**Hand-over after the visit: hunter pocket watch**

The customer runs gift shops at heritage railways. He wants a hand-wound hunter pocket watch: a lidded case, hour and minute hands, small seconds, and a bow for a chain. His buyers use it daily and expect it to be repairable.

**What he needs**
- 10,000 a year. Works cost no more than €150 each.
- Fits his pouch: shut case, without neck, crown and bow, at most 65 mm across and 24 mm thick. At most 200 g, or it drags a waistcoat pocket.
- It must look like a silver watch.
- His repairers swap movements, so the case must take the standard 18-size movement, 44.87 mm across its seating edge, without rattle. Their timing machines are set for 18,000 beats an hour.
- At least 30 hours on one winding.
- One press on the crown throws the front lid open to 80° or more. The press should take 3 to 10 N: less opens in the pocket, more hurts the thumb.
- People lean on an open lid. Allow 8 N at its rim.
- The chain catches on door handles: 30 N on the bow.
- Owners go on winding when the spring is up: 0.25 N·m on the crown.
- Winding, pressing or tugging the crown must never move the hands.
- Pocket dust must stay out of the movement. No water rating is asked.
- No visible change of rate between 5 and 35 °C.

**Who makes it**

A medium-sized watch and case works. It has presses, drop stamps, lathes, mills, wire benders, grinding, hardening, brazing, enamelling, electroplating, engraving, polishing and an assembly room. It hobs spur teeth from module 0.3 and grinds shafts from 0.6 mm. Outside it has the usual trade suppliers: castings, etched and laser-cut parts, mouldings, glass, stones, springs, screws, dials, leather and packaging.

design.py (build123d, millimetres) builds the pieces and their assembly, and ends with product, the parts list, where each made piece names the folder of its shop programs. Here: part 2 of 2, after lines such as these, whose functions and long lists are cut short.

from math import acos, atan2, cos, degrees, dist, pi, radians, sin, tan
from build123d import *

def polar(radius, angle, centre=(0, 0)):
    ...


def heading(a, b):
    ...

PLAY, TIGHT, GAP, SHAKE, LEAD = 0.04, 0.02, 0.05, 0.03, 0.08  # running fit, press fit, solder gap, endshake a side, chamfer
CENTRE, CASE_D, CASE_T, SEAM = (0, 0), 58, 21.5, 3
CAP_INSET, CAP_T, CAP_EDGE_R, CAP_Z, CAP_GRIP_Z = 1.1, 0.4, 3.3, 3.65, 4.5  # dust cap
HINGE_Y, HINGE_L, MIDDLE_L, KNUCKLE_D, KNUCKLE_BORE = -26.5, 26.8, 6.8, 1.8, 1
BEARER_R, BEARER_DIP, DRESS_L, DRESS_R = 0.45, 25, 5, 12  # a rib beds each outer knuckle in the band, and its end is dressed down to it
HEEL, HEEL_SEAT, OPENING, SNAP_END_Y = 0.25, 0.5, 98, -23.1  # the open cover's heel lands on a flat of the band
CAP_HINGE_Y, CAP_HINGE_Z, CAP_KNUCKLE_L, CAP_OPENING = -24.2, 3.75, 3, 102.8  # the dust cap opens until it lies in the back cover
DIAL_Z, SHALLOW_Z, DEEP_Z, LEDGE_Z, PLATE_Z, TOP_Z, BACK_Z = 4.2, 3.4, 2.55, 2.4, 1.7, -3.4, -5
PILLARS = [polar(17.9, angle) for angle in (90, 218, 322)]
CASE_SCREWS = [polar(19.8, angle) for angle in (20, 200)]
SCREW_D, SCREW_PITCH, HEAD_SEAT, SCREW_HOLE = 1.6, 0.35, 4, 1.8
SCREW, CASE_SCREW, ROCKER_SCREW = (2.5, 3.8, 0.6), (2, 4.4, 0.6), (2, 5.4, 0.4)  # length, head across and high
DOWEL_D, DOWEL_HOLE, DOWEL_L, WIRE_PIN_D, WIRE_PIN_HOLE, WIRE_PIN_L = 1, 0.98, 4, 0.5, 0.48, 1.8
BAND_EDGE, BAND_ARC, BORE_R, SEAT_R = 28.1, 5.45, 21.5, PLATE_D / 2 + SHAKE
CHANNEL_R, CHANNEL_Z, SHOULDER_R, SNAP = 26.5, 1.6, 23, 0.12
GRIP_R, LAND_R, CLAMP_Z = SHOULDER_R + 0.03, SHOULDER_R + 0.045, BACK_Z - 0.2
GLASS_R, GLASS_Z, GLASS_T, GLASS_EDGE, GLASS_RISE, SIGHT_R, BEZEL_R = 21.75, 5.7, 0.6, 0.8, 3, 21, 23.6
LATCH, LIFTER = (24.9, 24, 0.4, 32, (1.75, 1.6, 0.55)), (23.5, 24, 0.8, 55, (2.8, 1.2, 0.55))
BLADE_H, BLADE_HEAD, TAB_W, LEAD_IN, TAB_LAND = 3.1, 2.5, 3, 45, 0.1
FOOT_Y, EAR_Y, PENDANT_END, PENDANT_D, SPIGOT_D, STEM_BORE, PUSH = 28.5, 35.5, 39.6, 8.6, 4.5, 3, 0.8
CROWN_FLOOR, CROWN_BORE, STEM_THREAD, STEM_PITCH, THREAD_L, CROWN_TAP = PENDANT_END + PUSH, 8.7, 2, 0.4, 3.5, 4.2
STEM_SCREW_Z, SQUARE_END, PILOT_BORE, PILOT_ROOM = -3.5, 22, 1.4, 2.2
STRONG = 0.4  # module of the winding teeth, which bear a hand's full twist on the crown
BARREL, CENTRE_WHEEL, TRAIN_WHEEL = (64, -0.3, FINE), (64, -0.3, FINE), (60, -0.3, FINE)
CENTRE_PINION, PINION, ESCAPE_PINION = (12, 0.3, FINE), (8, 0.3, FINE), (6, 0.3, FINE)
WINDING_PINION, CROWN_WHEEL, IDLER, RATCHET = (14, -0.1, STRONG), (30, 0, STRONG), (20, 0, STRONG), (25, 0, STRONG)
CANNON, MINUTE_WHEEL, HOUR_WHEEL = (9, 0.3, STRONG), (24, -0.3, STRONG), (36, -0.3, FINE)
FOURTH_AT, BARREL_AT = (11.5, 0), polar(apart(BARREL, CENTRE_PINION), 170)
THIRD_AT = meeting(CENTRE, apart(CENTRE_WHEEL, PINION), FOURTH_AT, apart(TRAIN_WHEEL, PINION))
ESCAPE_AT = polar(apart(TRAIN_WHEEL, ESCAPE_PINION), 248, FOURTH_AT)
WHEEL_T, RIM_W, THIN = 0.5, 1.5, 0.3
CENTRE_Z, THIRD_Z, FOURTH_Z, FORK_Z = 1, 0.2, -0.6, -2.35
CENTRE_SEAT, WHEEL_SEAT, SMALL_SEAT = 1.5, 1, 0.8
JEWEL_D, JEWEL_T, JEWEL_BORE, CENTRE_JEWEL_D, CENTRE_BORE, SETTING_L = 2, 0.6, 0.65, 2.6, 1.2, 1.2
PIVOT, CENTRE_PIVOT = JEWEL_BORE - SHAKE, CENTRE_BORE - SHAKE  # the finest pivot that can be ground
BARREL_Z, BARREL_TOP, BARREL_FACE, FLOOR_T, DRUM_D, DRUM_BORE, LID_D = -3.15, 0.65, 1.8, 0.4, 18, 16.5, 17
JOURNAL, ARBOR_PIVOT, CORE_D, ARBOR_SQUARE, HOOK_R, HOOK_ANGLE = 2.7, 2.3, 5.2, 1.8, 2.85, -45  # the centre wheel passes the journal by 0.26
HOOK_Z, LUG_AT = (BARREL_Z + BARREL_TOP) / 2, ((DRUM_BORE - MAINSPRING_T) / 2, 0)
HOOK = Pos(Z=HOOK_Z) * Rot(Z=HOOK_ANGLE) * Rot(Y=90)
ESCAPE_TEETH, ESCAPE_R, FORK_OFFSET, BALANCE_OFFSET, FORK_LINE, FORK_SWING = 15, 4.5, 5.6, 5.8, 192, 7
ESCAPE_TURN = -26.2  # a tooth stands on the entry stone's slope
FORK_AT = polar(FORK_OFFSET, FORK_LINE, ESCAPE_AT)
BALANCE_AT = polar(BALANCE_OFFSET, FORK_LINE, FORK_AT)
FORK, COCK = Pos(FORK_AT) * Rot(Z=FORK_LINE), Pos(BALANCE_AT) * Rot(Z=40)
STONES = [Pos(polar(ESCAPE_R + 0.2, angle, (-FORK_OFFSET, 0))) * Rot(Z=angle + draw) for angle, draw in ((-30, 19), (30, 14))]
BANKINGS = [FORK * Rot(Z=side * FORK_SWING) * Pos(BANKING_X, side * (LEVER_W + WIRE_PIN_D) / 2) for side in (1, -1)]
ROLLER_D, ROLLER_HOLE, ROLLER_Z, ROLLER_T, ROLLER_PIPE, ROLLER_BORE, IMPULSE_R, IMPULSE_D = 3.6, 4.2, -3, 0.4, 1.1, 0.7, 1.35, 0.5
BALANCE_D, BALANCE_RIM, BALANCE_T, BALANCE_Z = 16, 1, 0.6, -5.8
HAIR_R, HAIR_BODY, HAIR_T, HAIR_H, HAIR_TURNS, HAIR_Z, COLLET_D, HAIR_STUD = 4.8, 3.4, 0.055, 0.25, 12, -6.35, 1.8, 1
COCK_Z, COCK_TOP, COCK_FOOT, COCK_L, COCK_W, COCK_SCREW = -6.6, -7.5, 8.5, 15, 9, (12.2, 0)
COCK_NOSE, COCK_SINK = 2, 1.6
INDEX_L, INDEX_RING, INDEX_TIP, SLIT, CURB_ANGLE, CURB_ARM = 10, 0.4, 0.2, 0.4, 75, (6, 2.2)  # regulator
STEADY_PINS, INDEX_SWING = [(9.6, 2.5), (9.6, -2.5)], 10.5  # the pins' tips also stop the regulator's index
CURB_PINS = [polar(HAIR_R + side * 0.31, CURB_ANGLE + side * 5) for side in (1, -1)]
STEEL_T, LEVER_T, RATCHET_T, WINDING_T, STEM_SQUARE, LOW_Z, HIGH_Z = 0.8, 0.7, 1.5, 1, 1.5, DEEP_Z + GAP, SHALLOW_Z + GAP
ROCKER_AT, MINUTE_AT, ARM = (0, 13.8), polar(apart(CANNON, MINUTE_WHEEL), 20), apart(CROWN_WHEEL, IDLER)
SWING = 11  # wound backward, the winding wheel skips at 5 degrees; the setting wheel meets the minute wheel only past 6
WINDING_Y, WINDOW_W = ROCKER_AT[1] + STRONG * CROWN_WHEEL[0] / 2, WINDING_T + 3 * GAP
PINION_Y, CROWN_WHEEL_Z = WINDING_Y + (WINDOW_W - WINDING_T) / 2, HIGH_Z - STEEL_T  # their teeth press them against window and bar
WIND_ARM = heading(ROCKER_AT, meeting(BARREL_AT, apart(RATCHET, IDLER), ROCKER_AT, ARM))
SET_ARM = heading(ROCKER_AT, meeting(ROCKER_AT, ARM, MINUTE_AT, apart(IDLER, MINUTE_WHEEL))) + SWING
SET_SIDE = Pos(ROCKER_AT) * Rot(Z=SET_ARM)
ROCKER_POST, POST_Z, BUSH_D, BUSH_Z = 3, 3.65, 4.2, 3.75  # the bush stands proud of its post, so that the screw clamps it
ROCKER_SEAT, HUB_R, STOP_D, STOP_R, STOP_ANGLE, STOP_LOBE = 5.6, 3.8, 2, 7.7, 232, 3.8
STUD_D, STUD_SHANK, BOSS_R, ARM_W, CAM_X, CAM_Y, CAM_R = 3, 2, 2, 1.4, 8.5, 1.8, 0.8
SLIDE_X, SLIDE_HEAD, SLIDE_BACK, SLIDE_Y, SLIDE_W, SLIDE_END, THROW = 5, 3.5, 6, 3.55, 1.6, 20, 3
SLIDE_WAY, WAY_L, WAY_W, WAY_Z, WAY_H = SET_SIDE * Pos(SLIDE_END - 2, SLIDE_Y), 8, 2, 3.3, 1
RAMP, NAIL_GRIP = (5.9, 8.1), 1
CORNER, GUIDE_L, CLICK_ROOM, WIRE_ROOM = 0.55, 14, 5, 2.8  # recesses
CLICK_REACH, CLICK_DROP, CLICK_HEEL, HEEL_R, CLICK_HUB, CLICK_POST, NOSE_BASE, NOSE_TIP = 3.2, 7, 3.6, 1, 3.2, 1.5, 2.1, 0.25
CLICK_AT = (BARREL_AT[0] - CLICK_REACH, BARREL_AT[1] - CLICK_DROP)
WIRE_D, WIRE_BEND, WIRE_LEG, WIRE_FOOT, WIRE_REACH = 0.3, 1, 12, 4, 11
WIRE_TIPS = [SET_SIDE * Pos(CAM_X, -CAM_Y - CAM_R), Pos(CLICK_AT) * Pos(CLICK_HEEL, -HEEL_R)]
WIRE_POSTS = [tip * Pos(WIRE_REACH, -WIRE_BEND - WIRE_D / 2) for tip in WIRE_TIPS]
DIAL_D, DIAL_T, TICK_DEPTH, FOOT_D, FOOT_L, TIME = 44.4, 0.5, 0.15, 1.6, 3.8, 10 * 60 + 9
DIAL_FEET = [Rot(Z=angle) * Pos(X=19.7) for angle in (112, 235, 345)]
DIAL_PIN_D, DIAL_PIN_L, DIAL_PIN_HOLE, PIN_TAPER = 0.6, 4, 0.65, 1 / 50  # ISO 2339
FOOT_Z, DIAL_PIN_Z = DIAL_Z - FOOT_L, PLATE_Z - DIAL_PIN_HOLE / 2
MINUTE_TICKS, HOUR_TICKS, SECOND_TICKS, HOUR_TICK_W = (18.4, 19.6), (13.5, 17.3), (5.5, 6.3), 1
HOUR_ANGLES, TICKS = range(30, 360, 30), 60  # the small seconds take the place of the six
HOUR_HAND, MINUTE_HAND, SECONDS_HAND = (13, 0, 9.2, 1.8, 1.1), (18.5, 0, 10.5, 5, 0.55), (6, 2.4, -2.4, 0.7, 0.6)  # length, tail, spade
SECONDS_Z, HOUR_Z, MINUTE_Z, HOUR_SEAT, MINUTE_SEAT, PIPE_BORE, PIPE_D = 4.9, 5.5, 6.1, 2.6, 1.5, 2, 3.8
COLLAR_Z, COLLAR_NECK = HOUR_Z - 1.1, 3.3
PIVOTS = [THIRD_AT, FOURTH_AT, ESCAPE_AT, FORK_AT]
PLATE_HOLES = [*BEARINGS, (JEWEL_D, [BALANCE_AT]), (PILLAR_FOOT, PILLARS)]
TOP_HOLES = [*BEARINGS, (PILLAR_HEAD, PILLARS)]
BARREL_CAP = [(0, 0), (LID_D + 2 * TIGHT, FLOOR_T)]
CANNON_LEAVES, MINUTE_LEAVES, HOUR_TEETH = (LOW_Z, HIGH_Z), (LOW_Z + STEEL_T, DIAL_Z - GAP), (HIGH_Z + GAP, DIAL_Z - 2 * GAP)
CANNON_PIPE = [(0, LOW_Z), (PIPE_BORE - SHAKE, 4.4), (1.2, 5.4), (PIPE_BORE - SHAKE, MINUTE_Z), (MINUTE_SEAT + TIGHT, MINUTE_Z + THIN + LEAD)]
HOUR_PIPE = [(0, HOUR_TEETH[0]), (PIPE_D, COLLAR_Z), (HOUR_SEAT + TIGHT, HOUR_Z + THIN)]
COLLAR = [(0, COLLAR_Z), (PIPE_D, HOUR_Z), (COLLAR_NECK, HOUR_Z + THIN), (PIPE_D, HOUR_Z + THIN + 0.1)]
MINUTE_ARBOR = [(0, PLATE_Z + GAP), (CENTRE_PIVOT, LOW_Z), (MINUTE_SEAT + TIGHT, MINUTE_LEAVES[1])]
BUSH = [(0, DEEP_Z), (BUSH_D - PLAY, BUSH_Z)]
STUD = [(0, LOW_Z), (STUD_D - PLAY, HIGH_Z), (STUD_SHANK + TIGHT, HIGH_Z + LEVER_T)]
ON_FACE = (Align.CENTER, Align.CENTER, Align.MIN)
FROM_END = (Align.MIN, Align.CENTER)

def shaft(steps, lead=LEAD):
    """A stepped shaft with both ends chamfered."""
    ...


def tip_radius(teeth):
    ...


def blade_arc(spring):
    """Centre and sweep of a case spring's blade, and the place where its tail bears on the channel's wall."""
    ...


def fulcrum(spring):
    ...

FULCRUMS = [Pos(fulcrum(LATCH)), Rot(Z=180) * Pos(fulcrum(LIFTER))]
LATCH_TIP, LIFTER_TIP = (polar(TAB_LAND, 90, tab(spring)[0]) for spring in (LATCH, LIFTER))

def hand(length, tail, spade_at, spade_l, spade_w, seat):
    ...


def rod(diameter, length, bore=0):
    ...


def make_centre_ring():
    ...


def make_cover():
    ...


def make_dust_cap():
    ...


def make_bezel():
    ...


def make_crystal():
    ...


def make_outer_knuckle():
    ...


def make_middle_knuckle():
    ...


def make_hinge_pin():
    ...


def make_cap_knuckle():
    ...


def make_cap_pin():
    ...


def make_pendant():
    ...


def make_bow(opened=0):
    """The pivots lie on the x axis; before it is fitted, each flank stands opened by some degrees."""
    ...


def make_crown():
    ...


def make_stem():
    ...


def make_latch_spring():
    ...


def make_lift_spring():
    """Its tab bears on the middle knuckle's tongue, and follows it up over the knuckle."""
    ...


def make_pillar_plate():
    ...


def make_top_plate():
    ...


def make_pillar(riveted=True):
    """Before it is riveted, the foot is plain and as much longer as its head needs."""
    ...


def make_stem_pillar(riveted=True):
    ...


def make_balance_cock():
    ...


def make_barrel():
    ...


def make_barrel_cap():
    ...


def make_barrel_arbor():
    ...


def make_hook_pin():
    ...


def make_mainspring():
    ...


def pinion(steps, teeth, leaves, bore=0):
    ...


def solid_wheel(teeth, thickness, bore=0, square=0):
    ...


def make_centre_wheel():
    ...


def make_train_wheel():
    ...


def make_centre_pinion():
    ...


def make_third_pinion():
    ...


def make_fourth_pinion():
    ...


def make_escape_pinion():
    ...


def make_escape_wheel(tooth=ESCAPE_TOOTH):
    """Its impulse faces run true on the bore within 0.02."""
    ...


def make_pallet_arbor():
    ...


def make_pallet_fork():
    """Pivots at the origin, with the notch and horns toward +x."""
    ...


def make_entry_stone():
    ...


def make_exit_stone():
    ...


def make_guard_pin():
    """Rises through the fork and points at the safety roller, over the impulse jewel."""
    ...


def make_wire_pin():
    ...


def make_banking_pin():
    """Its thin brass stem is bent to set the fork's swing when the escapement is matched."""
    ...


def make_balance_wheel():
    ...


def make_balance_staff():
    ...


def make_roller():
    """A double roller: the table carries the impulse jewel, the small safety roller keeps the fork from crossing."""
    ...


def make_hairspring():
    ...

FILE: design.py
def make_regulator():
    with BuildPart() as part:
        with BuildSketch():
            Circle(JEWEL_D / 2 + INDEX_RING)
            Polygon((0, -INDEX_RING), (INDEX_L, -INDEX_TIP), (INDEX_L, INDEX_TIP), (0, INDEX_RING), align=None)
            with Locations(Rot(Z=CURB_ANGLE)):
                SlotOverall(*CURB_ARM, align=FROM_END)
            Circle((JEWEL_D - TIGHT) / 2, mode=Mode.SUBTRACT)
            with Locations(Rot(Z=180 + CURB_ANGLE / 2)):  # the slit ring springs on the jewel setting
                Rectangle(JEWEL_D, SLIT, align=FROM_END, mode=Mode.SUBTRACT)
            with Locations(CURB_PINS):
                Circle(WIRE_PIN_HOLE / 2, mode=Mode.SUBTRACT)
        extrude(amount=THIN)
    return part.part


def make_winding_pinion():
    return solid_wheel(WINDING_PINION, WINDING_T, square=STEM_SQUARE)


def make_crown_wheel():
    return solid_wheel(CROWN_WHEEL, STEEL_T, BUSH_D)


def make_idler_wheel():
    return solid_wheel(IDLER, STEEL_T, STUD_D)


def make_ratchet_wheel():
    return solid_wheel(RATCHET, RATCHET_T, square=ARBOR_SQUARE)


def make_minute_wheel():
    return solid_wheel(MINUTE_WHEEL, STEEL_T, MINUTE_SEAT)

def bar_blank():
    """Carries an idler on each boss. Lever and spring bear on the two ends of its cam, and its slot ends on the stop post."""
    bosses, slot = [polar(ARM, arm) for arm in (WIND_ARM, SET_ARM)], CenterArc(CENTRE, STOP_R, STOP_ANGLE, SWING)
    with BuildPart() as part:
        with BuildSketch():
            Circle(HUB_R)
            Polygon(CENTRE, bosses[0], polar(STOP_R, STOP_ANGLE + SWING), bosses[1], align=None)
            for boss in bosses:
                SlotArc(Edge.make_line(CENTRE, boss), ARM_W)
            with Locations(Rot(Z=SET_ARM) * Pos(X=CAM_X)):
                SlotCenterToCenter(2 * CAM_Y, 2 * CAM_R, rotation=90)
            with Locations(bosses):
                Circle(BOSS_R)
                Circle(STUD_SHANK / 2, mode=Mode.SUBTRACT)
            SlotArc(slot, STOP_LOBE)
            SlotArc(slot, STOP_D + PLAY, mode=Mode.SUBTRACT)
            Circle(BUSH_D / 2, mode=Mode.SUBTRACT)
        extrude(amount=LEVER_T)
    return part.part


def make_rocking_bar():
    blank = bar_blank()
    with BuildPart() as part:
        add(blank)
        with Locations((0, 0, BUSH_Z - HIGH_Z - GAP)):  # the screw's head overhangs the bush and keeps bar and crown wheel down
            Cylinder(ROCKER_SEAT / 2, LEVER_T, align=ON_FACE, mode=Mode.SUBTRACT)
    return part.part

def make_rocker_bush():
    """The steel bearing of crown wheel and rocking bar."""
    with BuildPart() as part:
        add(shaft(BUSH))
        Hole(ROCKER_POST / 2)
    return part.part


def make_wheel_stud():
    return shaft(STUD)


def make_click():
    nose = CLICK_DROP - tip_radius(RATCHET) + 2 * STRONG
    with BuildPart() as part:
        with BuildSketch():
            Circle(CLICK_HUB / 2)
            SlotCenterPoint((CLICK_HEEL / 2, 0), (CLICK_HEEL, 0), 2 * HEEL_R)
            with Locations((CLICK_REACH, 0)):
                Polygon((-NOSE_BASE / 2, 0), (NOSE_BASE / 2, 0), (NOSE_TIP / 2, nose), (-NOSE_TIP / 2, nose), align=None)
            Circle(CLICK_POST / 2, mode=Mode.SUBTRACT)
        extrude(amount=LEVER_T)
    return part.part


def make_wire_spring():
    with BuildPart() as part:
        with BuildLine():
            leg = Line((-WIRE_LEG, WIRE_BEND), (0, WIRE_BEND))
            bend = JernArc(leg @ 1, leg % 1, WIRE_BEND, -180)
            PolarLine(bend @ 1, WIRE_FOOT, 180)
        with BuildSketch(Plane(leg @ 0, z_dir=leg % 0)):
            Circle(WIRE_D / 2)
        sweep()
    return part.part


def make_setting_lever():
    """Slides along +x; its ramp cams the rocking bar over, and the sprung bar then grips it on the flat crest."""
    near, far, head, nail = SLIDE_Y - SLIDE_W / 2, SLIDE_Y + SLIDE_W / 2, SLIDE_X + SLIDE_HEAD, SLIDE_END - NAIL_GRIP
    crest = (Rot(Z=-SWING) * Pos(CAM_X, CAM_Y)).position.Y + CAM_R
    with BuildPart() as part:
        with BuildSketch() as sketch:
            Polygon((SLIDE_X, crest), (RAMP[0], crest), (RAMP[1], near), (SLIDE_END, near), (SLIDE_END, far + NAIL_GRIP),
                    (nail, far + NAIL_GRIP), (nail, far), (head, far), (head, SLIDE_BACK), (SLIDE_X, SLIDE_BACK), align=None)
            fillet(sketch.vertices() - sketch.vertices().group_by(Axis.Y)[-1], THIN)
            fillet(sketch.vertices().group_by(Axis.Y)[-1], CORNER + GAP)
        extrude(amount=LEVER_T)
    return part.part


def make_cannon_pinion():  # its thin waist is pinched onto the centre arbor's band to set the friction; drawn round
    return pinion(CANNON_PIPE, CANNON, CANNON_LEAVES, SMALL_SEAT)


def make_minute_pinion():
    return pinion(MINUTE_ARBOR, PINION, MINUTE_LEAVES)


def make_hour_wheel():
    return pinion(HOUR_PIPE, HOUR_WHEEL, HOUR_TEETH, PIPE_BORE)


def dial_blank():
    with BuildPart() as part:
        add(rod(DIAL_D, DIAL_T, PIPE_D + 0.4))
        with Locations(FOURTH_AT):
            Hole(0.6)
    return part.part


def make_dial():  # twelve o'clock lies on -x
    with BuildPart() as part:
        add(dial_blank())
        for centre, (inner, outer) in ((CENTRE, MINUTE_TICKS), (FOURTH_AT, SECOND_TICKS)):
            with BuildPart(mode=Mode.PRIVATE) as tick:
                with BuildSketch(Pos((inner + outer) / 2, 0, DIAL_T)):
                    SlotCenterToCenter(outer - inner, 2 * TICK_DEPTH)
                extrude(amount=0.01 - TICK_DEPTH, taper=45)
            with Locations(centre), PolarLocations(0, TICKS):
                add(tick.part, mode=Mode.SUBTRACT)
        with BuildSketch(Plane.XY.offset(DIAL_T)):
            with Locations([Rot(Z=angle) * Pos(X=sum(HOUR_TICKS) / 2) for angle in HOUR_ANGLES]):
                SlotCenterToCenter(HOUR_TICKS[1] - HOUR_TICKS[0], HOUR_TICK_W)
        extrude(amount=-TICK_DEPTH, mode=Mode.SUBTRACT)
    return part.part


def make_dial_foot():
    with BuildPart() as part:
        add(rod(FOOT_D, FOOT_L))
        with Locations(Pos(Z=DIAL_PIN_Z - FOOT_Z) * Rot(Y=90)):
            Hole(DIAL_PIN_HOLE / 2)
    return part.part


def make_dial_pin():
    with BuildPart() as part:
        Cone(DIAL_PIN_D / 2, (DIAL_PIN_D + PIN_TAPER * DIAL_PIN_L) / 2, DIAL_PIN_L)
    return part.part


def make_hour_hand():
    return hand(*HOUR_HAND, COLLAR_NECK)


def make_hour_collar(steps=COLLAR):
    """Riveted into the hour hand, which it keeps square on the hour wheel's pipe."""
    with BuildPart() as part:
        add(shaft(steps, GAP))
        with Locations((0, 0, HOUR_Z)):
            Hole(HOUR_SEAT / 2)
    return part.part


def make_minute_hand():
    return hand(*MINUTE_HAND, MINUTE_SEAT)


def make_seconds_hand():
    return hand(*SECONDS_HAND, PIVOT - TIGHT)


def make_jewel():
    return rod(JEWEL_D + TIGHT, JEWEL_T, JEWEL_BORE)


def make_centre_jewel():
    return rod(CENTRE_JEWEL_D + TIGHT, JEWEL_T, CENTRE_BORE)


def make_capped_jewel():
    with BuildPart() as part:
        add(rod(JEWEL_D + TIGHT, SETTING_L))
        Hole(0.075, JEWEL_T)
    return part.part


def make_screw(sizes=SCREW):
    length, head, height = sizes
    with BuildPart() as part:
        add(shaft([(0, -length), (SCREW_D, 0), (head, height)], 0.15))
        with Locations((0, 0, height)):
            Box(head, 0.35, height, mode=Mode.SUBTRACT)
    return part.part


def make_dowel(length=DOWEL_L):
    return shaft([(0, 0), (DOWEL_D, length)], 0.1)


def meshed(teeth, at, mate, mate_at, mate_turn=0):
    """How far a gear stands turned when it is in mesh with its mate."""
    line = heading(mate_at, at)
    return (line + 180 + (180 + (line - mate_turn) * mate[0]) / teeth[0]) % (360 / teeth[0])


if __name__ == "__main__":
    MID = CASE_T / 2
    case = Pos(Z=MID)
    over = Rot(Y=180)
    stem_line = case * Rot(X=-90)
    hinges = [case * side * Pos(0, HINGE_Y, SEAM) for side in (Pos(), over)]

    def at(place, height=0, turn=0):
        return Pos(Z=MID + height) * Location(place) * Rot(Z=turn)

    winder_at, setter_at, setting_at = (polar(ARM, arm, ROCKER_AT) for arm in (WIND_ARM, SET_ARM, SET_ARM - SWING))
    ratchet_turn = 90 / RATCHET[0]
    winder_turn = meshed(IDLER, winder_at, RATCHET, BARREL_AT, ratchet_turn)
    crown_wheel_turn = meshed(CROWN_WHEEL, ROCKER_AT, IDLER, winder_at, winder_turn)
    setter_turn, setting_turn = (meshed(IDLER, place, CROWN_WHEEL, ROCKER_AT, crown_wheel_turn) for place in (setter_at, setting_at))
    minute_turn = meshed(MINUTE_WHEEL, MINUTE_AT, IDLER, setting_at, setting_turn)
    stem_turn = Rot(Z=meshed(WINDING_PINION, (0, WINDING_Y), CROWN_WHEEL, ROCKER_AT, crown_wheel_turn))
    cover, outer_knuckle, middle_knuckle, hinge_pin = make_cover(), make_outer_knuckle(), make_middle_knuckle(), make_hinge_pin()
    screw, dowel, jewel, wire_pin = make_screw(), make_dowel(), make_jewel(), make_wire_pin()
    idler, train_wheel = make_idler_wheel(), make_train_wheel()
    hinge_ends = [Rot(X=-BEARER_DIP) * Rot(Y=end) * Pos(X=MIDDLE_L / 2 + GAP) for end in (0, 180)]
    cap_hinge = case * over * Pos(0, CAP_HINGE_Y, CAP_HINGE_Z) * Rot(Y=90)
    jewel_heights = (PLATE_Z, TOP_Z - JEWEL_T)

    assembly = Compound(children=[
        case * make_centre_ring(),  # Centre ring-1
        case * cover,  # Cover-1
        case * over * cover,  # Cover-2
        *[hinge * end * outer_knuckle for hinge in hinges for end in hinge_ends],  # Outer knuckle
        *[hinge * Pos(X=-MIDDLE_L / 2) * middle_knuckle for hinge in hinges],  # Middle knuckle
        *[hinge * Rot(Y=90) * hinge_pin for hinge in hinges],  # Hinge pin
        stem_line * make_pendant(),  # Pendant-1
        at((0, EAR_Y)) * make_bow(),  # Bow-1
        stem_line * make_crown(),  # Crown-1
        stem_line * stem_turn * make_stem(),  # Stem-1
        case * make_latch_spring(),  # Latch spring-1
        case * Rot(Z=180) * make_lift_spring(),  # Lift spring-1
        *[at(place, -SEAM) * make_dowel(2 * SEAM) for place in FULCRUMS],  # Fulcrum pin
        case * make_bezel(),  # Bezel-1
        at(CENTRE, GLASS_Z) * make_crystal(),  # Crystal-1
        case * over * make_dust_cap(),  # Dust cap-1
        *[cap_hinge * Pos(Z=k * (CAP_KNUCKLE_L + GAP) - CAP_KNUCKLE_L / 2) * make_cap_knuckle() for k in (1, 0, -1)],  # Cap knuckle
        cap_hinge * make_cap_pin(),  # Cap pin-1
        case * make_pillar_plate(),  # Pillar plate-1
        at(CENTRE, BACK_Z) * make_top_plate(),  # Top plate-1
        at(PILLARS[0]) * make_stem_pillar(),  # Stem pillar-1
        *[at(place) * make_pillar() for place in PILLARS[1:]],  # Pillar
        at(COCK, COCK_TOP) * make_balance_cock(),  # Balance cock-1
        *[at(place, BACK_Z) * over * screw for place in PILLARS],  # Screw
        at(COCK * Pos(COCK_SCREW), COCK_TOP + COCK_SINK) * over * screw,  # Screw-4
        at((0, EAR_Y), STEM_SCREW_Z) * over * screw,  # Screw-5
        *[at(place, CLAMP_Z) * over * make_screw(CASE_SCREW) for place in CASE_SCREWS],  # Case screw
        at(ROCKER_AT, BUSH_Z) * make_screw(ROCKER_SCREW),  # Rocker screw-1
        *[at(place) * make_banking_pin() for place in BANKINGS],  # Banking pin
        *[at(COCK * Pos(place), COCK_TOP - THIN) * dowel for place in STEADY_PINS],  # Dowel
        *[at(place, height) * jewel for height in jewel_heights for place in PIVOTS],  # Jewel
        *[at(CENTRE, height) * make_centre_jewel() for height in jewel_heights],  # Centre jewel
        at(BALANCE_AT, PLATE_Z) * make_capped_jewel(),  # Capped jewel-1
        at(BALANCE_AT, COCK_Z) * over * make_capped_jewel(),  # Capped jewel-2
        at(BARREL_AT, 0, ratchet_turn) * make_barrel(),  # Barrel-1
        at(BARREL_AT, BARREL_TOP - FLOOR_T, ratchet_turn) * make_barrel_cap(),  # Barrel cap-1
        at(BARREL_AT, 0, ratchet_turn) * make_barrel_arbor(),  # Barrel arbor-1
        at(BARREL_AT, 0, ratchet_turn) * HOOK * Pos(Z=HOOK_R - DOWEL_L) * make_hook_pin(),  # Hook pin-1
        at(BARREL_AT, 0, ratchet_turn) * make_mainspring(),  # Mainspring-1
        at(CENTRE, 0, meshed(CENTRE_PINION, CENTRE, BARREL, BARREL_AT, ratchet_turn)) * make_centre_pinion(),  # Centre pinion-1
        at(CENTRE, CENTRE_Z) * make_centre_wheel(),  # Centre wheel-1
        at(THIRD_AT, 0, meshed(PINION, THIRD_AT, CENTRE_WHEEL, CENTRE)) * make_third_pinion(),  # Third pinion-1
        at(THIRD_AT, THIRD_Z) * train_wheel,  # Train wheel-1
        at(FOURTH_AT, 0, meshed(PINION, FOURTH_AT, TRAIN_WHEEL, THIRD_AT)) * make_fourth_pinion(),  # Fourth pinion-1
        at(FOURTH_AT, FOURTH_Z) * train_wheel,  # Train wheel-2
        at(ESCAPE_AT, 0, meshed(ESCAPE_PINION, ESCAPE_AT, TRAIN_WHEEL, FOURTH_AT)) * make_escape_pinion(),  # Escape pinion-1
        at(ESCAPE_AT, FORK_Z, FORK_LINE + ESCAPE_TURN) * make_escape_wheel(),  # Escape wheel-1
        at(FORK) * make_pallet_arbor(),  # Pallet arbor-1
        at(FORK, FORK_Z) * make_pallet_fork(),  # Pallet fork-1
        at(FORK * STONES[0], FORK_Z - GAP) * make_entry_stone(),  # Entry stone-1
        at(FORK * STONES[1], FORK_Z - GAP) * make_exit_stone(),  # Exit stone-1
        at(FORK) * make_guard_pin(),  # Guard pin-1
        at(BALANCE_AT) * make_balance_staff(),  # Balance staff-1
        at(BALANCE_AT, ROLLER_Z, FORK_LINE) * make_roller(),  # Roller-1
        at(BALANCE_AT, BALANCE_Z, FORK_LINE + 90) * make_balance_wheel(),  # Balance wheel-1
        at(COCK, HAIR_Z) * make_hairspring(),  # Hairspring-1
        at(COCK, COCK_TOP - THIN) * make_regulator(),  # Regulator-1
        *[at(COCK * Pos(place), COCK_TOP - THIN) * wire_pin for place in CURB_PINS],  # Wire pin
        stem_line * stem_turn * Pos(Z=PINION_Y) * make_winding_pinion(),  # Winding pinion-1
        at(ROCKER_AT) * make_rocker_bush(),  # Rocker bush-1
        at(ROCKER_AT, CROWN_WHEEL_Z, crown_wheel_turn) * make_crown_wheel(),  # Crown wheel-1
        at(ROCKER_AT, HIGH_Z) * make_rocking_bar(),  # Rocking bar-1
        *[at(place) * make_wheel_stud() for place in (winder_at, setter_at)],  # Wheel stud
        at(winder_at, LOW_Z, winder_turn) * idler,  # Idler wheel-1
        at(setter_at, LOW_Z, setter_turn) * idler,  # Idler wheel-2
        at(MINUTE_AT, LOW_Z, minute_turn) * make_minute_wheel(),  # Minute wheel-1
        at(BARREL_AT, LOW_Z, ratchet_turn) * make_ratchet_wheel(),  # Ratchet wheel-1
        at(CLICK_AT, HIGH_Z) * make_click(),  # Click-1

        *[at(post, HIGH_Z + WIRE_D / 2) * make_wire_spring() for post in WIRE_POSTS],  # Wire spring
        at(SET_SIDE, HIGH_Z) * make_setting_lever(),  # Setting lever-1
        at(CENTRE, 0, meshed(CANNON, CENTRE, MINUTE_WHEEL, MINUTE_AT, minute_turn)) * make_cannon_pinion(),  # Cannon pinion-1
        at(MINUTE_AT, 0, meshed(PINION, MINUTE_AT, HOUR_WHEEL, CENTRE)) * make_minute_pinion(),  # Minute pinion-1
        case * make_hour_wheel(),  # Hour wheel-1
        at(CENTRE, DIAL_Z) * make_dial(),  # Dial-1
        *[at(place, FOOT_Z) * make_dial_foot() for place in DIAL_FEET],  # Dial foot
        *[at(place, DIAL_PIN_Z) * Rot(Y=90) * Pos(Z=-FOOT_D / 3) * make_dial_pin() for place in DIAL_FEET],  # Dial pin
        at(CENTRE, HOUR_Z, 180 - TIME / 2) * make_hour_hand(),  # Hour hand-1
        case * make_hour_collar(),  # Hour collar-1
        at(CENTRE, MINUTE_Z, 180 - TIME * 6) * make_minute_hand(),  # Minute hand-1
        at(FOURTH_AT, SECONDS_Z, 180) * make_seconds_hand(),  # Seconds hand-1
    ])

    def made(material, finish, *names):
        return {name: {"folder": name.lower().replace(" ", "_"), "material": material, "finish": finish} for name in names}

    def bought(name, material, finish):
        return {"bought": name, "material": material, "finish": finish}

    def copies(name, *numbers):
        return [f"{name}-{number}" for number in numbers]

    def joined(how, base, *others):
        return [[other, base, how] for other in others]

    def point(place, height=0):
        return list(at(place, height).position)

    def hinge(name, place, height=0, on="case", axis=(0, 0, 1), **more):
        return {"name": name, "type": "hinge", "on": on, "moves": name, "at": point(place, height), "axis": axis, **more}

    def geared(follows, copy, teeth, drive, drive_copy, drive_teeth):
        return {"follows": follows, "drive": drive, "ratio": -drive_teeth[0] / teeth[0], "between": [copy, drive_copy]}

    def stop(joint, value, *between):
        return {"joint": joint, "at": value, "between": between}

    def close_fits(*rounds):
        return {"features": [{"at": [0, 0, height], "d": diameter, "size": size} for diameter, size, height in rounds]}

    def put(way, *names, travel=12):
        return {"put": names, "from": way, "travel": travel}

    def group(name, first, *steps):
        return {"group": name, "steps": [{"put": [first]}, *steps]}

    UP, DOWN, RIGHT, LEFT, OUT = (0, 0, 1), (0, 0, -1), (1, 0, 0), (-1, 0, 0), (0, 1, 0)
    pieces = {
        **made("nickel silver", "silver", "Centre ring", "Cover", "Dust cap", "Bezel", "Outer knuckle", "Middle knuckle",
               "Cap knuckle", "Bow"),
        **made("brass CW617N", "silver", "Pendant", "Crown"),
        **made("nickel silver", "nickel", "Pillar plate", "Top plate", "Balance cock", "Pillar", "Stem pillar", "Balance wheel"),
        **made("brass C260", "brass", "Centre wheel", "Train wheel", "Escape wheel", "Minute wheel", "Guard pin", "Wire pin", "Banking pin",
               "Hour collar"),
        **made("brass C360", "brass", "Barrel", "Barrel cap", "Cannon pinion", "Hour wheel"),
        **made("tool steel O1", "steel", "Centre pinion", "Third pinion", "Fourth pinion", "Escape pinion", "Pallet arbor"),
        **made("alloy steel 42CrMo4", "steel", "Stem", "Barrel arbor", "Minute pinion", "Wheel stud", "Rocker bush"),
        **made("spring steel", "steel", "Latch spring", "Regulator", "Rocking bar", "Click", "Wire spring", "Setting lever"),
        **made("steel C45", "steel", "Pallet fork", "Winding pinion", "Crown wheel", "Idler wheel", "Ratchet wheel"),
        **made("steel C45", "blackened steel", "Hour hand", "Minute hand", "Seconds hand"),
        **made("stainless steel 420", "steel", "Hinge pin", "Cap pin", "Lift spring"),
        **made("copper", "white paint", "Dial"),
        **made("copper", "copper", "Dial foot"),
        "Crystal": bought("watch glass 43.4", "glass", "clear"),
        "Screw": bought("slotted watch screw M1.6x2.5", "steel", "steel"),
        "Case screw": bought("slotted case screw M1.6x2, head 4.4", "steel", "steel"),
        "Rocker screw": bought("slotted crown wheel screw M1.6x2, head 5.4, thread lock", "steel", "steel"),
        "Dowel": {"bought": "ISO2338 1x4"},
        "Fulcrum pin": {"bought": "ISO2338 1x6"},
        "Hook pin": bought("slotted spring pin 1 x 4", "spring steel", "steel"),
        "Dial pin": bought("taper pin 0.6 x 4, 1 in 50", "steel", "steel"),
        "Jewel": bought("ruby hole jewel 0.65 for a seat of 2", "ruby", "red plastic"),
        "Centre jewel": bought("ruby hole jewel 1.2 for a seat of 2.6", "ruby", "red plastic"),
        "Capped jewel": bought("balance jewel 0.15 with endstone, in a setting for a seat of 2", "brass", "brass"),
        "Entry stone": bought("ruby entry pallet stone 0.6", "ruby", "red plastic"),
        "Exit stone": bought("ruby exit pallet stone 0.6", "ruby", "red plastic"),
        # Staff, roller, stones and hairspring come matched from a specialist, to these sizes rather than from a catalogue
        "Balance staff": bought("hardened balance staff, pivots 0.12", "steel", "steel"),
        "Roller": bought("double roller with impulse jewel", "steel", "steel"),
        "Hairspring": bought("self-compensating hairspring with collet and stud, 18000 beats an hour", "Elinvar spring steel", "blackened steel"),
        "Mainspring": bought("mainspring 2.9 x 0.19 x 550, T end", "spring steel", "blackened steel"),
    }
    for name in ("Lift spring", "Wire spring", "Hairspring", "Mainspring"):
        pieces[name]["flexible"] = True
    for name in ("Bow", "Pillar", "Stem pillar", "Hour collar"):
        pieces[name]["set"] = True
    for name, (length, _, _) in (("Screw", SCREW), ("Case screw", CASE_SCREW), ("Rocker screw", ROCKER_SCREW)):
        pieces[name]["threads"] = [{"male": True, "d": SCREW_D, "pitch": SCREW_PITCH, "from": [0, 0, 0], "to": [0, 0, -length]}]
    for name in ("Stem", "Crown"):
        pieces[name]["threads"] = [{"male": name == "Stem", "d": STEM_THREAD, "pitch": STEM_PITCH, "from": [0, 0, CROWN_FLOOR],
                                    "to": [0, 0, CROWN_FLOOR + THREAD_L]}]

    product = {
        "name": "Hunter pocket watch, 18 size",
        "yearly": 10000,
        "pieces": pieces,
        "bodies": {
            "case": ["Centre ring-1"],
            "front cover": ["Cover-1", "Middle knuckle-1"],
            "back cover": ["Cover-2", "Middle knuckle-2"],
            "dust cap": ["Dust cap-1", "Cap knuckle-2"],
            "bow": ["Bow-1"],
            "crown": ["Crown-1", "Stem-1"],
            "winding pinion": ["Winding pinion-1"],
            "crown wheel": ["Crown wheel-1"],
            "rocking bar": ["Rocking bar-1", "Wheel stud-1", "Wheel stud-2"],
            "winding wheel": ["Idler wheel-1"],
            "setting wheel": ["Idler wheel-2"],
            "ratchet": ["Barrel arbor-1", "Hook pin-1", "Ratchet wheel-1"],
            "click": ["Click-1"],
            "setting lever": ["Setting lever-1"],
            "barrel": ["Barrel-1", "Barrel cap-1"],
            "centre wheel": ["Centre pinion-1", "Centre wheel-1"],
            "third wheel": ["Third pinion-1", "Train wheel-1"],
            "fourth wheel": ["Fourth pinion-1", "Train wheel-2", "Seconds hand-1"],
            "escape wheel": ["Escape pinion-1", "Escape wheel-1"],
            "fork": ["Pallet arbor-1", "Pallet fork-1", "Entry stone-1", "Exit stone-1", "Guard pin-1"],
            "balance": ["Balance staff-1", "Balance wheel-1", "Roller-1"],
            "regulator": ["Regulator-1", "Wire pin-1", "Wire pin-2"],
            "minute hand": ["Cannon pinion-1", "Minute hand-1"],
            "minute wheel": ["Minute pinion-1", "Minute wheel-1"],
            "hour hand": ["Hour wheel-1", "Hour collar-1", "Hour hand-1"],
        },
        "joins": [
            *joined("solder", "Centre ring-1", "Pendant-1", *copies("Outer knuckle", 1, 2, 3, 4)),  # hard silver solder
            *joined("solder", "Centre ring-1", "Cap knuckle-1", "Cap knuckle-3"),
            *joined("solder", "Dust cap-1", "Cap knuckle-2"),
            *joined("solder", "Cover-1", "Middle knuckle-1"),
            *joined("solder", "Cover-2", "Middle knuckle-2"),
            *joined("solder", "Dial-1", *copies("Dial foot", 1, 2, 3)),  # brazed before the enamel is fired
            *joined("press", "Centre ring-1", "Bezel-1", "Fulcrum pin-1", "Fulcrum pin-2"),
            *joined("press", "Hinge pin-1", "Outer knuckle-1"),
            *joined("press", "Hinge pin-2", "Outer knuckle-3"),
            *joined("press", "Cap pin-1", "Cap knuckle-1"),
            *joined("glue", "Bezel-1", "Crystal-1"),  # crystal cement in a plain seat, where such glasses are also snapped in
            *joined("glue", "Stem-1", "Crown-1"),  # thread lock
            *joined("stake", "Pillar plate-1", "Stem pillar-1", "Pillar-1", "Pillar-2"),
            *joined("press", "Pillar plate-1", "Centre jewel-1", "Capped jewel-1", *copies("Jewel", 1, 2, 3, 4)),
            *[[f"Dial pin-{k}", f"Dial foot-{k}", "press"] for k in (1, 2, 3)],
            *joined("press", "Top plate-1", "Centre jewel-2", *copies("Jewel", 5, 6, 7, 8), *copies("Dowel", 1, 2)),
            *joined("press", "Top plate-1", *copies("Banking pin", 1, 2)),
            *joined("press", "Balance cock-1", "Capped jewel-2", "Hairspring-1"),
            *joined("press", "Barrel-1", "Barrel cap-1"),
            *joined("press", "Barrel arbor-1", "Hook pin-1"),
            *joined("press", "Centre pinion-1", "Centre wheel-1"),
            *joined("press", "Third pinion-1", "Train wheel-1"),
            *joined("press", "Fourth pinion-1", "Train wheel-2", "Seconds hand-1"),
            *joined("press", "Escape pinion-1", "Escape wheel-1"),
            *joined("press", "Pallet fork-1", "Pallet arbor-1", "Guard pin-1"),
            *joined("glue", "Pallet fork-1", "Entry stone-1", "Exit stone-1"),  # shellac
            *joined("press", "Balance staff-1", "Balance wheel-1", "Roller-1"),
            *joined("press", "Regulator-1", "Wire pin-1", "Wire pin-2"),
            *joined("press", "Rocking bar-1", "Wheel stud-1", "Wheel stud-2"),
            *joined("press", "Minute pinion-1", "Minute wheel-1"),
            *joined("press", "Cannon pinion-1", "Minute hand-1"),
            *joined("press", "Hour wheel-1", "Hour collar-1"),
            *joined("stake", "Hour hand-1", "Hour collar-1"),
        ],
        "joints": [
            hinge("front cover", (0, HINGE_Y), SEAM, axis=RIGHT, range=[0, OPENING], after={"crown.slide": PUSH},
                  holds_by=["Latch spring-1", "Cover-1"]),
            hinge("back cover", (0, HINGE_Y), -SEAM, axis=LEFT, range=[0, OPENING], lifted=True, holds_by=["Centre ring-1", "Cover-2"]),
            hinge("dust cap", (0, CAP_HINGE_Y), -CAP_HINGE_Z, axis=LEFT, range=[0, CAP_OPENING], lifted=True,
                  after={"back cover": OPENING}, holds_by=["Dust cap-1", "Centre ring-1"]),
            hinge("bow", (0, EAR_Y), axis=RIGHT, range=[-146, 146], lifted=True, holds_by=["Bow-1", "Pendant-1"]),
            {**hinge("crown", (0, EAR_Y), axis=(0, -1, 0), range=[0, PUSH]), "type": "turn-slide"},  # wound tight in 13 turns
            hinge("winding pinion", (0, WINDING_Y), axis=(0, -1, 0)),
            hinge("crown wheel", ROCKER_AT, LOW_Z),
            hinge("rocking bar", ROCKER_AT, HIGH_Z, range=[-SWING, 0]),
            hinge("winding wheel", winder_at, LOW_Z, on="rocking bar"),
            hinge("setting wheel", setter_at, LOW_Z, on="rocking bar"),
            hinge("ratchet", BARREL_AT),  # it turns one way only, and seven turns ahead of the barrel the mainspring is tight
            hinge("click", CLICK_AT, HIGH_Z, range=[-14, 0]),
            {**hinge("setting lever", SLIDE_WAY, HIGH_Z, axis=(*polar(1, SET_ARM), 0), range=[0, THROW]), "type": "slide",
             "after": {"front cover": OPENING}, "holds_by": ["Setting lever-1", "Rocking bar-1"]},
            hinge("barrel", BARREL_AT, HOOK_Z),
            hinge("centre wheel", CENTRE),
            hinge("third wheel", THIRD_AT),
            hinge("fourth wheel", FOURTH_AT),
            hinge("escape wheel", ESCAPE_AT),
            hinge("fork", FORK_AT, range=[-FORK_SWING, FORK_SWING]),
            hinge("balance", BALANCE_AT, range=[-330, 330]),  # until the impulse jewel knocks on the outside of a horn
            hinge("regulator", BALANCE_AT, COCK_TOP, range=[-INDEX_SWING, INDEX_SWING], after={"back cover": OPENING, "dust cap": CAP_OPENING},
                  holds_by=["Regulator-1", "Capped jewel-2"]),
            hinge("minute wheel", MINUTE_AT, LOW_Z),
            hinge("minute hand", CENTRE, DIAL_Z, on="centre wheel", holds_by=["Cannon pinion-1", "Centre pinion-1"]),
            hinge("hour hand", CENTRE, DIAL_Z),  # it runs on the cannon pinion, as the barrel does on its arbor
        ],
        "stops": [
            stop("front cover", OPENING, "Cover-1", "Centre ring-1"),
            stop("back cover", OPENING, "Cover-2", "Centre ring-1"),
            stop("dust cap", 0, "Dust cap-1", "Centre ring-1"),
            stop("dust cap", CAP_OPENING, "Dust cap-1", "Cover-2"),
            stop("crown.slide", 0, "Stem-1", "Screw-5"),
            stop("crown.slide", PUSH, "Crown-1", "Pendant-1"),
            stop("setting lever", 0, "Setting lever-1", "Pillar plate-1"),
            stop("setting lever", THROW, "Setting lever-1", "Pillar plate-1"),
            stop("rocking bar", 0, "Rocking bar-1", "Pillar plate-1"),
            stop("rocking bar", -SWING, "Rocking bar-1", "Pillar plate-1"),
            stop("fork", FORK_SWING, "Pallet fork-1", "Banking pin-1"),
            stop("fork", -FORK_SWING, "Pallet fork-1", "Banking pin-2"),
            stop("regulator", INDEX_SWING, "Regulator-1", "Dowel-1"),
            stop("regulator", -INDEX_SWING, "Regulator-1", "Dowel-2"),
        ],
        "couples": [
            {"follows": "winding pinion", "drive": "crown.turn", "ratio": 1, "between": ["Winding pinion-1", "Stem-1"]},
            {"follows": "crown wheel", "drive": "winding pinion", "ratio": WINDING_PINION[0] / CROWN_WHEEL[0],
             "between": ["Crown wheel-1", "Winding pinion-1"]},
            geared("fourth wheel", "Train wheel-2", TRAIN_WHEEL, "escape wheel", "Escape pinion-1", ESCAPE_PINION),
            geared("third wheel", "Train wheel-1", TRAIN_WHEEL, "fourth wheel", "Fourth pinion-1", PINION),
            geared("centre wheel", "Centre wheel-1", CENTRE_WHEEL, "third wheel", "Third pinion-1", PINION),
            geared("barrel", "Barrel-1", BARREL, "centre wheel", "Centre pinion-1", CENTRE_PINION),
            # So it is in setting; in going, the cannon pinion turns with the centre wheel and drives the minute wheel
            geared("minute hand", "Cannon pinion-1", CANNON, "minute wheel", "Minute wheel-1", MINUTE_WHEEL),
            geared("hour hand", "Hour wheel-1", HOUR_WHEEL, "minute wheel", "Minute pinion-1", PINION),
        ],
        "followers": [
            {"joint": "latch", "between": ["latch", "Stem-1"], "toward": -1},
            {"joint": "rocking bar", "between": ["Rocking bar-1", "Setting lever-1"], "pushed": True},  # the lever drives it over
            {"joint": "rocking bar", "between": ["Rocking bar-1", "Setting lever-1"], "toward": 1},  # and its spring brings it back
            # These four are gears in mesh, which ride on the bar or are engaged by it
            {"joint": "winding wheel", "between": ["Idler wheel-1", "Crown wheel-1"], "pushed": True},
            {"joint": "setting wheel", "between": ["Idler wheel-2", "Crown wheel-1"], "pushed": True},
            {"joint": "ratchet", "between": ["Ratchet wheel-1", "Idler wheel-1"], "pushed": True},
            {"joint": "minute wheel", "between": ["Minute wheel-1", "Idler wheel-2"], "pushed": True},
            {"joint": "click", "between": ["Click-1", "Ratchet wheel-1"], "toward": 1},
            {"joint": "fork", "between": ["Pallet fork-1", "Roller-1"], "pushed": True},  # once unlocked, it drives the roller
            {"joint": "escape wheel", "between": ["Escape wheel-1", "Entry stone-1", "Exit stone-1"], "toward": 1,
             "runs_on": 360 / ESCAPE_TEETH},
        ],
        "limbs": [{"name": "latch", "of": "Latch spring-1", "box": [[-TAB_W, BORE_R, -SEAM], [fulcrum(LATCH)[0], BAND_EDGE, DIAL_Z]],
                   "at": point(FULCRUMS[0]), "axis": UP, "range": [0, 3.8]}],
        "springs": [
            # The tab pushes the cover to about 87 degrees, and rests on the middle knuckle for the last 11
            {"copy": "Lift spring-1", "from": ["case", point(Rot(Z=180) * Pos(blade_arc(LIFTER)[2]))],
             "to": ["front cover", point((0, -LIFTER_TIP[0]), LIFTER_TIP[1])]},
            {"copy": "Mainspring-1", "from": ["ratchet", point(polar(CORE_D / 2, ratchet_turn + HOOK_ANGLE, BARREL_AT), HOOK_Z)],
             "to": ["barrel", point(polar(LUG_AT[0], ratchet_turn, BARREL_AT), HOOK_Z)]},
            {"copy": "Hairspring-1", "from": ["case", point(COCK * Pos(X=HAIR_R), HAIR_Z)],
             "to": ["balance", point(COCK * Pos(X=SMALL_SEAT / 2), HAIR_Z)]},
            *[{"copy": f"Wire spring-{k + 1}", "from": ["case", point(WIRE_POSTS[k] * Pos(-WIRE_FOOT, -WIRE_BEND), HIGH_Z)],
               "to": [body, point(WIRE_TIPS[k], HIGH_Z)]} for k, body in enumerate(("rocking bar", "click"))],
        ],
        "order": [
            {"put": ["Centre ring-1"]},
            put(OUT, "Pendant-1"),
            put(UP, "Outer knuckle-1", "Outer knuckle-2"),  # once soldered, each hinge is reamed in line with its cover held shut
            put(DOWN, "Outer knuckle-3", "Outer knuckle-4", "Cap knuckle-1", "Cap knuckle-3"),
            {"put": ["Latch spring-1"], "path": [[0, -14, 0], [0, 0, 12]]},
            {"put": ["Lift spring-1"], "path": [[0, 5, 0], [10, 6, 0], [0, 0, 12]]},
            put(UP, "Fulcrum pin-1", "Fulcrum pin-2"),
            group("movement", "Pillar plate-1",
                  put(DOWN, "Stem pillar-1", "Pillar-1", "Pillar-2", "Centre jewel-1", "Capped jewel-1", *copies("Jewel", 1, 2, 3, 4)),
                  group("centre", "Centre pinion-1", put(UP, "Centre wheel-1")), put(DOWN, "@centre"),
                  group("third", "Third pinion-1", put(DOWN, "Train wheel-1")),
                  {"put": ["@third"], "path": [[0, 0, -1], [2, 0, 0], [0, 0, -12]]},  # slid in between the centre wheel and its pinion
                  group("fourth", "Fourth pinion-1", put(DOWN, "Train wheel-2")), put(DOWN, "@fourth"),
                  group("escape", "Escape pinion-1", put(DOWN, "Escape wheel-1")), put(DOWN, "@escape"),
                  group("fork", "Pallet fork-1", put(UP, "Pallet arbor-1", "Guard pin-1", "Entry stone-1", "Exit stone-1")),
                  put(DOWN, "@fork"),
                  group("arbor", "Barrel arbor-1", put((*polar(1, ratchet_turn + HOOK_ANGLE), 0), "Hook pin-1")),
                  group("barrel", "Barrel-1", put(UP, "@arbor"), put(UP, "Mainspring-1"), put(UP, "Barrel cap-1")),
                  put(DOWN, "@barrel"),
                  put(DOWN, "Winding pinion-1"),
                  group("top plate", "Top plate-1", put(UP, "Centre jewel-2", *copies("Jewel", 5, 6, 7, 8), *copies("Dowel", 1, 2)),
                        put(UP, *copies("Banking pin", 1, 2))),
                  put(DOWN, "@top plate"),
                  put(DOWN, *copies("Screw", 1, 2, 3)),
                  group("balance", "Balance staff-1", put(DOWN, "Balance wheel-1"), put(UP, "Roller-1"), put(DOWN, "Hairspring-1")),
                  group("index", "Regulator-1", put(UP, "Wire pin-1", "Wire pin-2")),
                  group("cock", "Balance cock-1", put(UP, "Capped jewel-2"), put(DOWN, "@index"), put(UP, "@balance")),
                  put(DOWN, "@cock"),
                  put(DOWN, "Screw-4"),
                  put(UP, "Rocker bush-1"),
                  put(UP, "Crown wheel-1", "Ratchet wheel-1", "Cannon pinion-1"),
                  group("bar", "Rocking bar-1", put(DOWN, "Wheel stud-1", "Wheel stud-2"), put(DOWN, "Idler wheel-1", "Idler wheel-2")),
                  put(UP, "@bar"),
                  put(UP, "Rocker screw-1", "Click-1", "Setting lever-1"),
                  put(UP, "Wire spring-1", "Wire spring-2"),
                  group("minute", "Minute pinion-1", put(DOWN, "Minute wheel-1")), put(UP, "@minute"),
                  put(UP, "Hour wheel-1"),
                  group("dial", "Dial-1", put(DOWN, *copies("Dial foot", 1, 2, 3))), put(UP, "@dial"),
                  *[put(tuple(foot.position.normalized()), f"Dial pin-{k}") for k, foot in enumerate(DIAL_FEET, 1)],
                  put(UP, "Seconds hand-1"),
                  group("hour", "Hour hand-1", put(DOWN, "Hour collar-1")), put(UP, "@hour"),
                  put(UP, "Minute hand-1")),
            put(UP, "@movement", travel=16),
            put(DOWN, "Case screw-1", "Case screw-2"),
            group("crown", "Stem-1", put(OUT, "Crown-1")),
            put(OUT, "@crown", travel=25),
            put(DOWN, "Screw-5"),
            put(UP, "Bow-1"),
            group("bezel", "Bezel-1", put(UP, "Crystal-1")), put(UP, "@bezel"),
            group("cap", "Dust cap-1", put((0, -1, 0), "Cap knuckle-2")), put(DOWN, "@cap"),
            put(LEFT, "Cap pin-1", travel=HINGE_L),
            group("back", "Cover-2", put(UP, "Middle knuckle-2")), put(DOWN, "@back"),
            group("front", "Cover-1", put(DOWN, "Middle knuckle-1")), put(UP, "@front"),
            put(RIGHT, "Hinge pin-1", travel=HINGE_L),
            put(LEFT, "Hinge pin-2", travel=HINGE_L),
        ],
        "show": [
            {"move": {"crown.slide": PUSH}, "seconds": 0.3},
            {"move": {"front cover": OPENING}, "seconds": 0.8},
            {"move": {"crown.slide": 0}, "seconds": 0.2},
            {"move": {"crown.turn": 360}, "seconds": 0.8},
            *[{"move": {"balance": swing}, "seconds": 0.2} for swing in (*(270, -270) * 5, 0)],
            {"move": {"setting lever": THROW}, "seconds": 0.8, "steady": True},
            {"move": {"crown.turn": 720}, "seconds": 1.5},
        ],
        "stands": False,

        "tolerances": {
            **{name: {"features": [{"at": [*at, height], "size": "H6", "position": 0.02} for _, places in holes for at in places]}
               for name, height, holes in (("Pillar plate", PLATE_Z + THIN, PLATE_HOLES), ("Top plate", THIN, TOP_HOLES))},
            **{name: close_fits((bore, "H6", LEAD)) for name, bore in (
                ("Centre wheel", CENTRE_SEAT), ("Train wheel", WHEEL_SEAT), ("Escape wheel", SMALL_SEAT), ("Balance wheel", WHEEL_SEAT),
                ("Balance cock", JEWEL_D), ("Minute wheel", MINUTE_SEAT), ("Minute hand", MINUTE_SEAT), ("Seconds hand", PIVOT - TIGHT))},
            "Pallet fork": close_fits((SMALL_SEAT, [-TIGHT / 2, TIGHT / 2], LEAD)),  # hardened after reaming
            **{name: close_fits((steps[-1][0], "h7", steps[-2][1] + LEAD)) for name, steps in (
                ("Cannon pinion", CANNON_PIPE), ("Hour wheel", HOUR_PIPE), ("Minute pinion", MINUTE_ARBOR), ("Wheel stud", STUD))},
            "Banking pin": close_fits((DOWEL_D, "h7", TOP_Z - THIN)),
            "Centre ring": close_fits((2 * GRIP_R, "h6", SEAM + THIN), (2 * LAND_R, [-SHAKE, 0], -CAP_Z - THIN)),
            "Bezel": close_fits((2 * SHOULDER_R, "H6", SEAM + THIN)),
            "Dust cap": close_fits((2 * SHOULDER_R, "H6", CAP_Z + THIN)),
            "Hour collar": close_fits((HOUR_SEAT, "H6", HOUR_Z)),
            "Barrel": close_fits((LID_D, "H6", BARREL_TOP - FLOOR_T / 2)),
            "Barrel cap": close_fits((BARREL_CAP[1][0], "h6", FLOOR_T / 2)),
        },
        "spec": {
            "size": [CASE_D, 85, CASE_T],
            "grams": 176,
            "work": [{"drive": "crown.slide", "by": "finger", "out": "latch", "travel": 3.4},
                     {"drive": "setting lever", "by": "finger", "out": "rocking bar", "travel": SWING}],
            "loads": [{"on": "Bow-1", "newtons": 30, "way": OUT}, {"joint": "crown.slide", "newtons": 50},
                      {"joint": "crown.turn", "newton_metres": 0.25}],
        },
    }
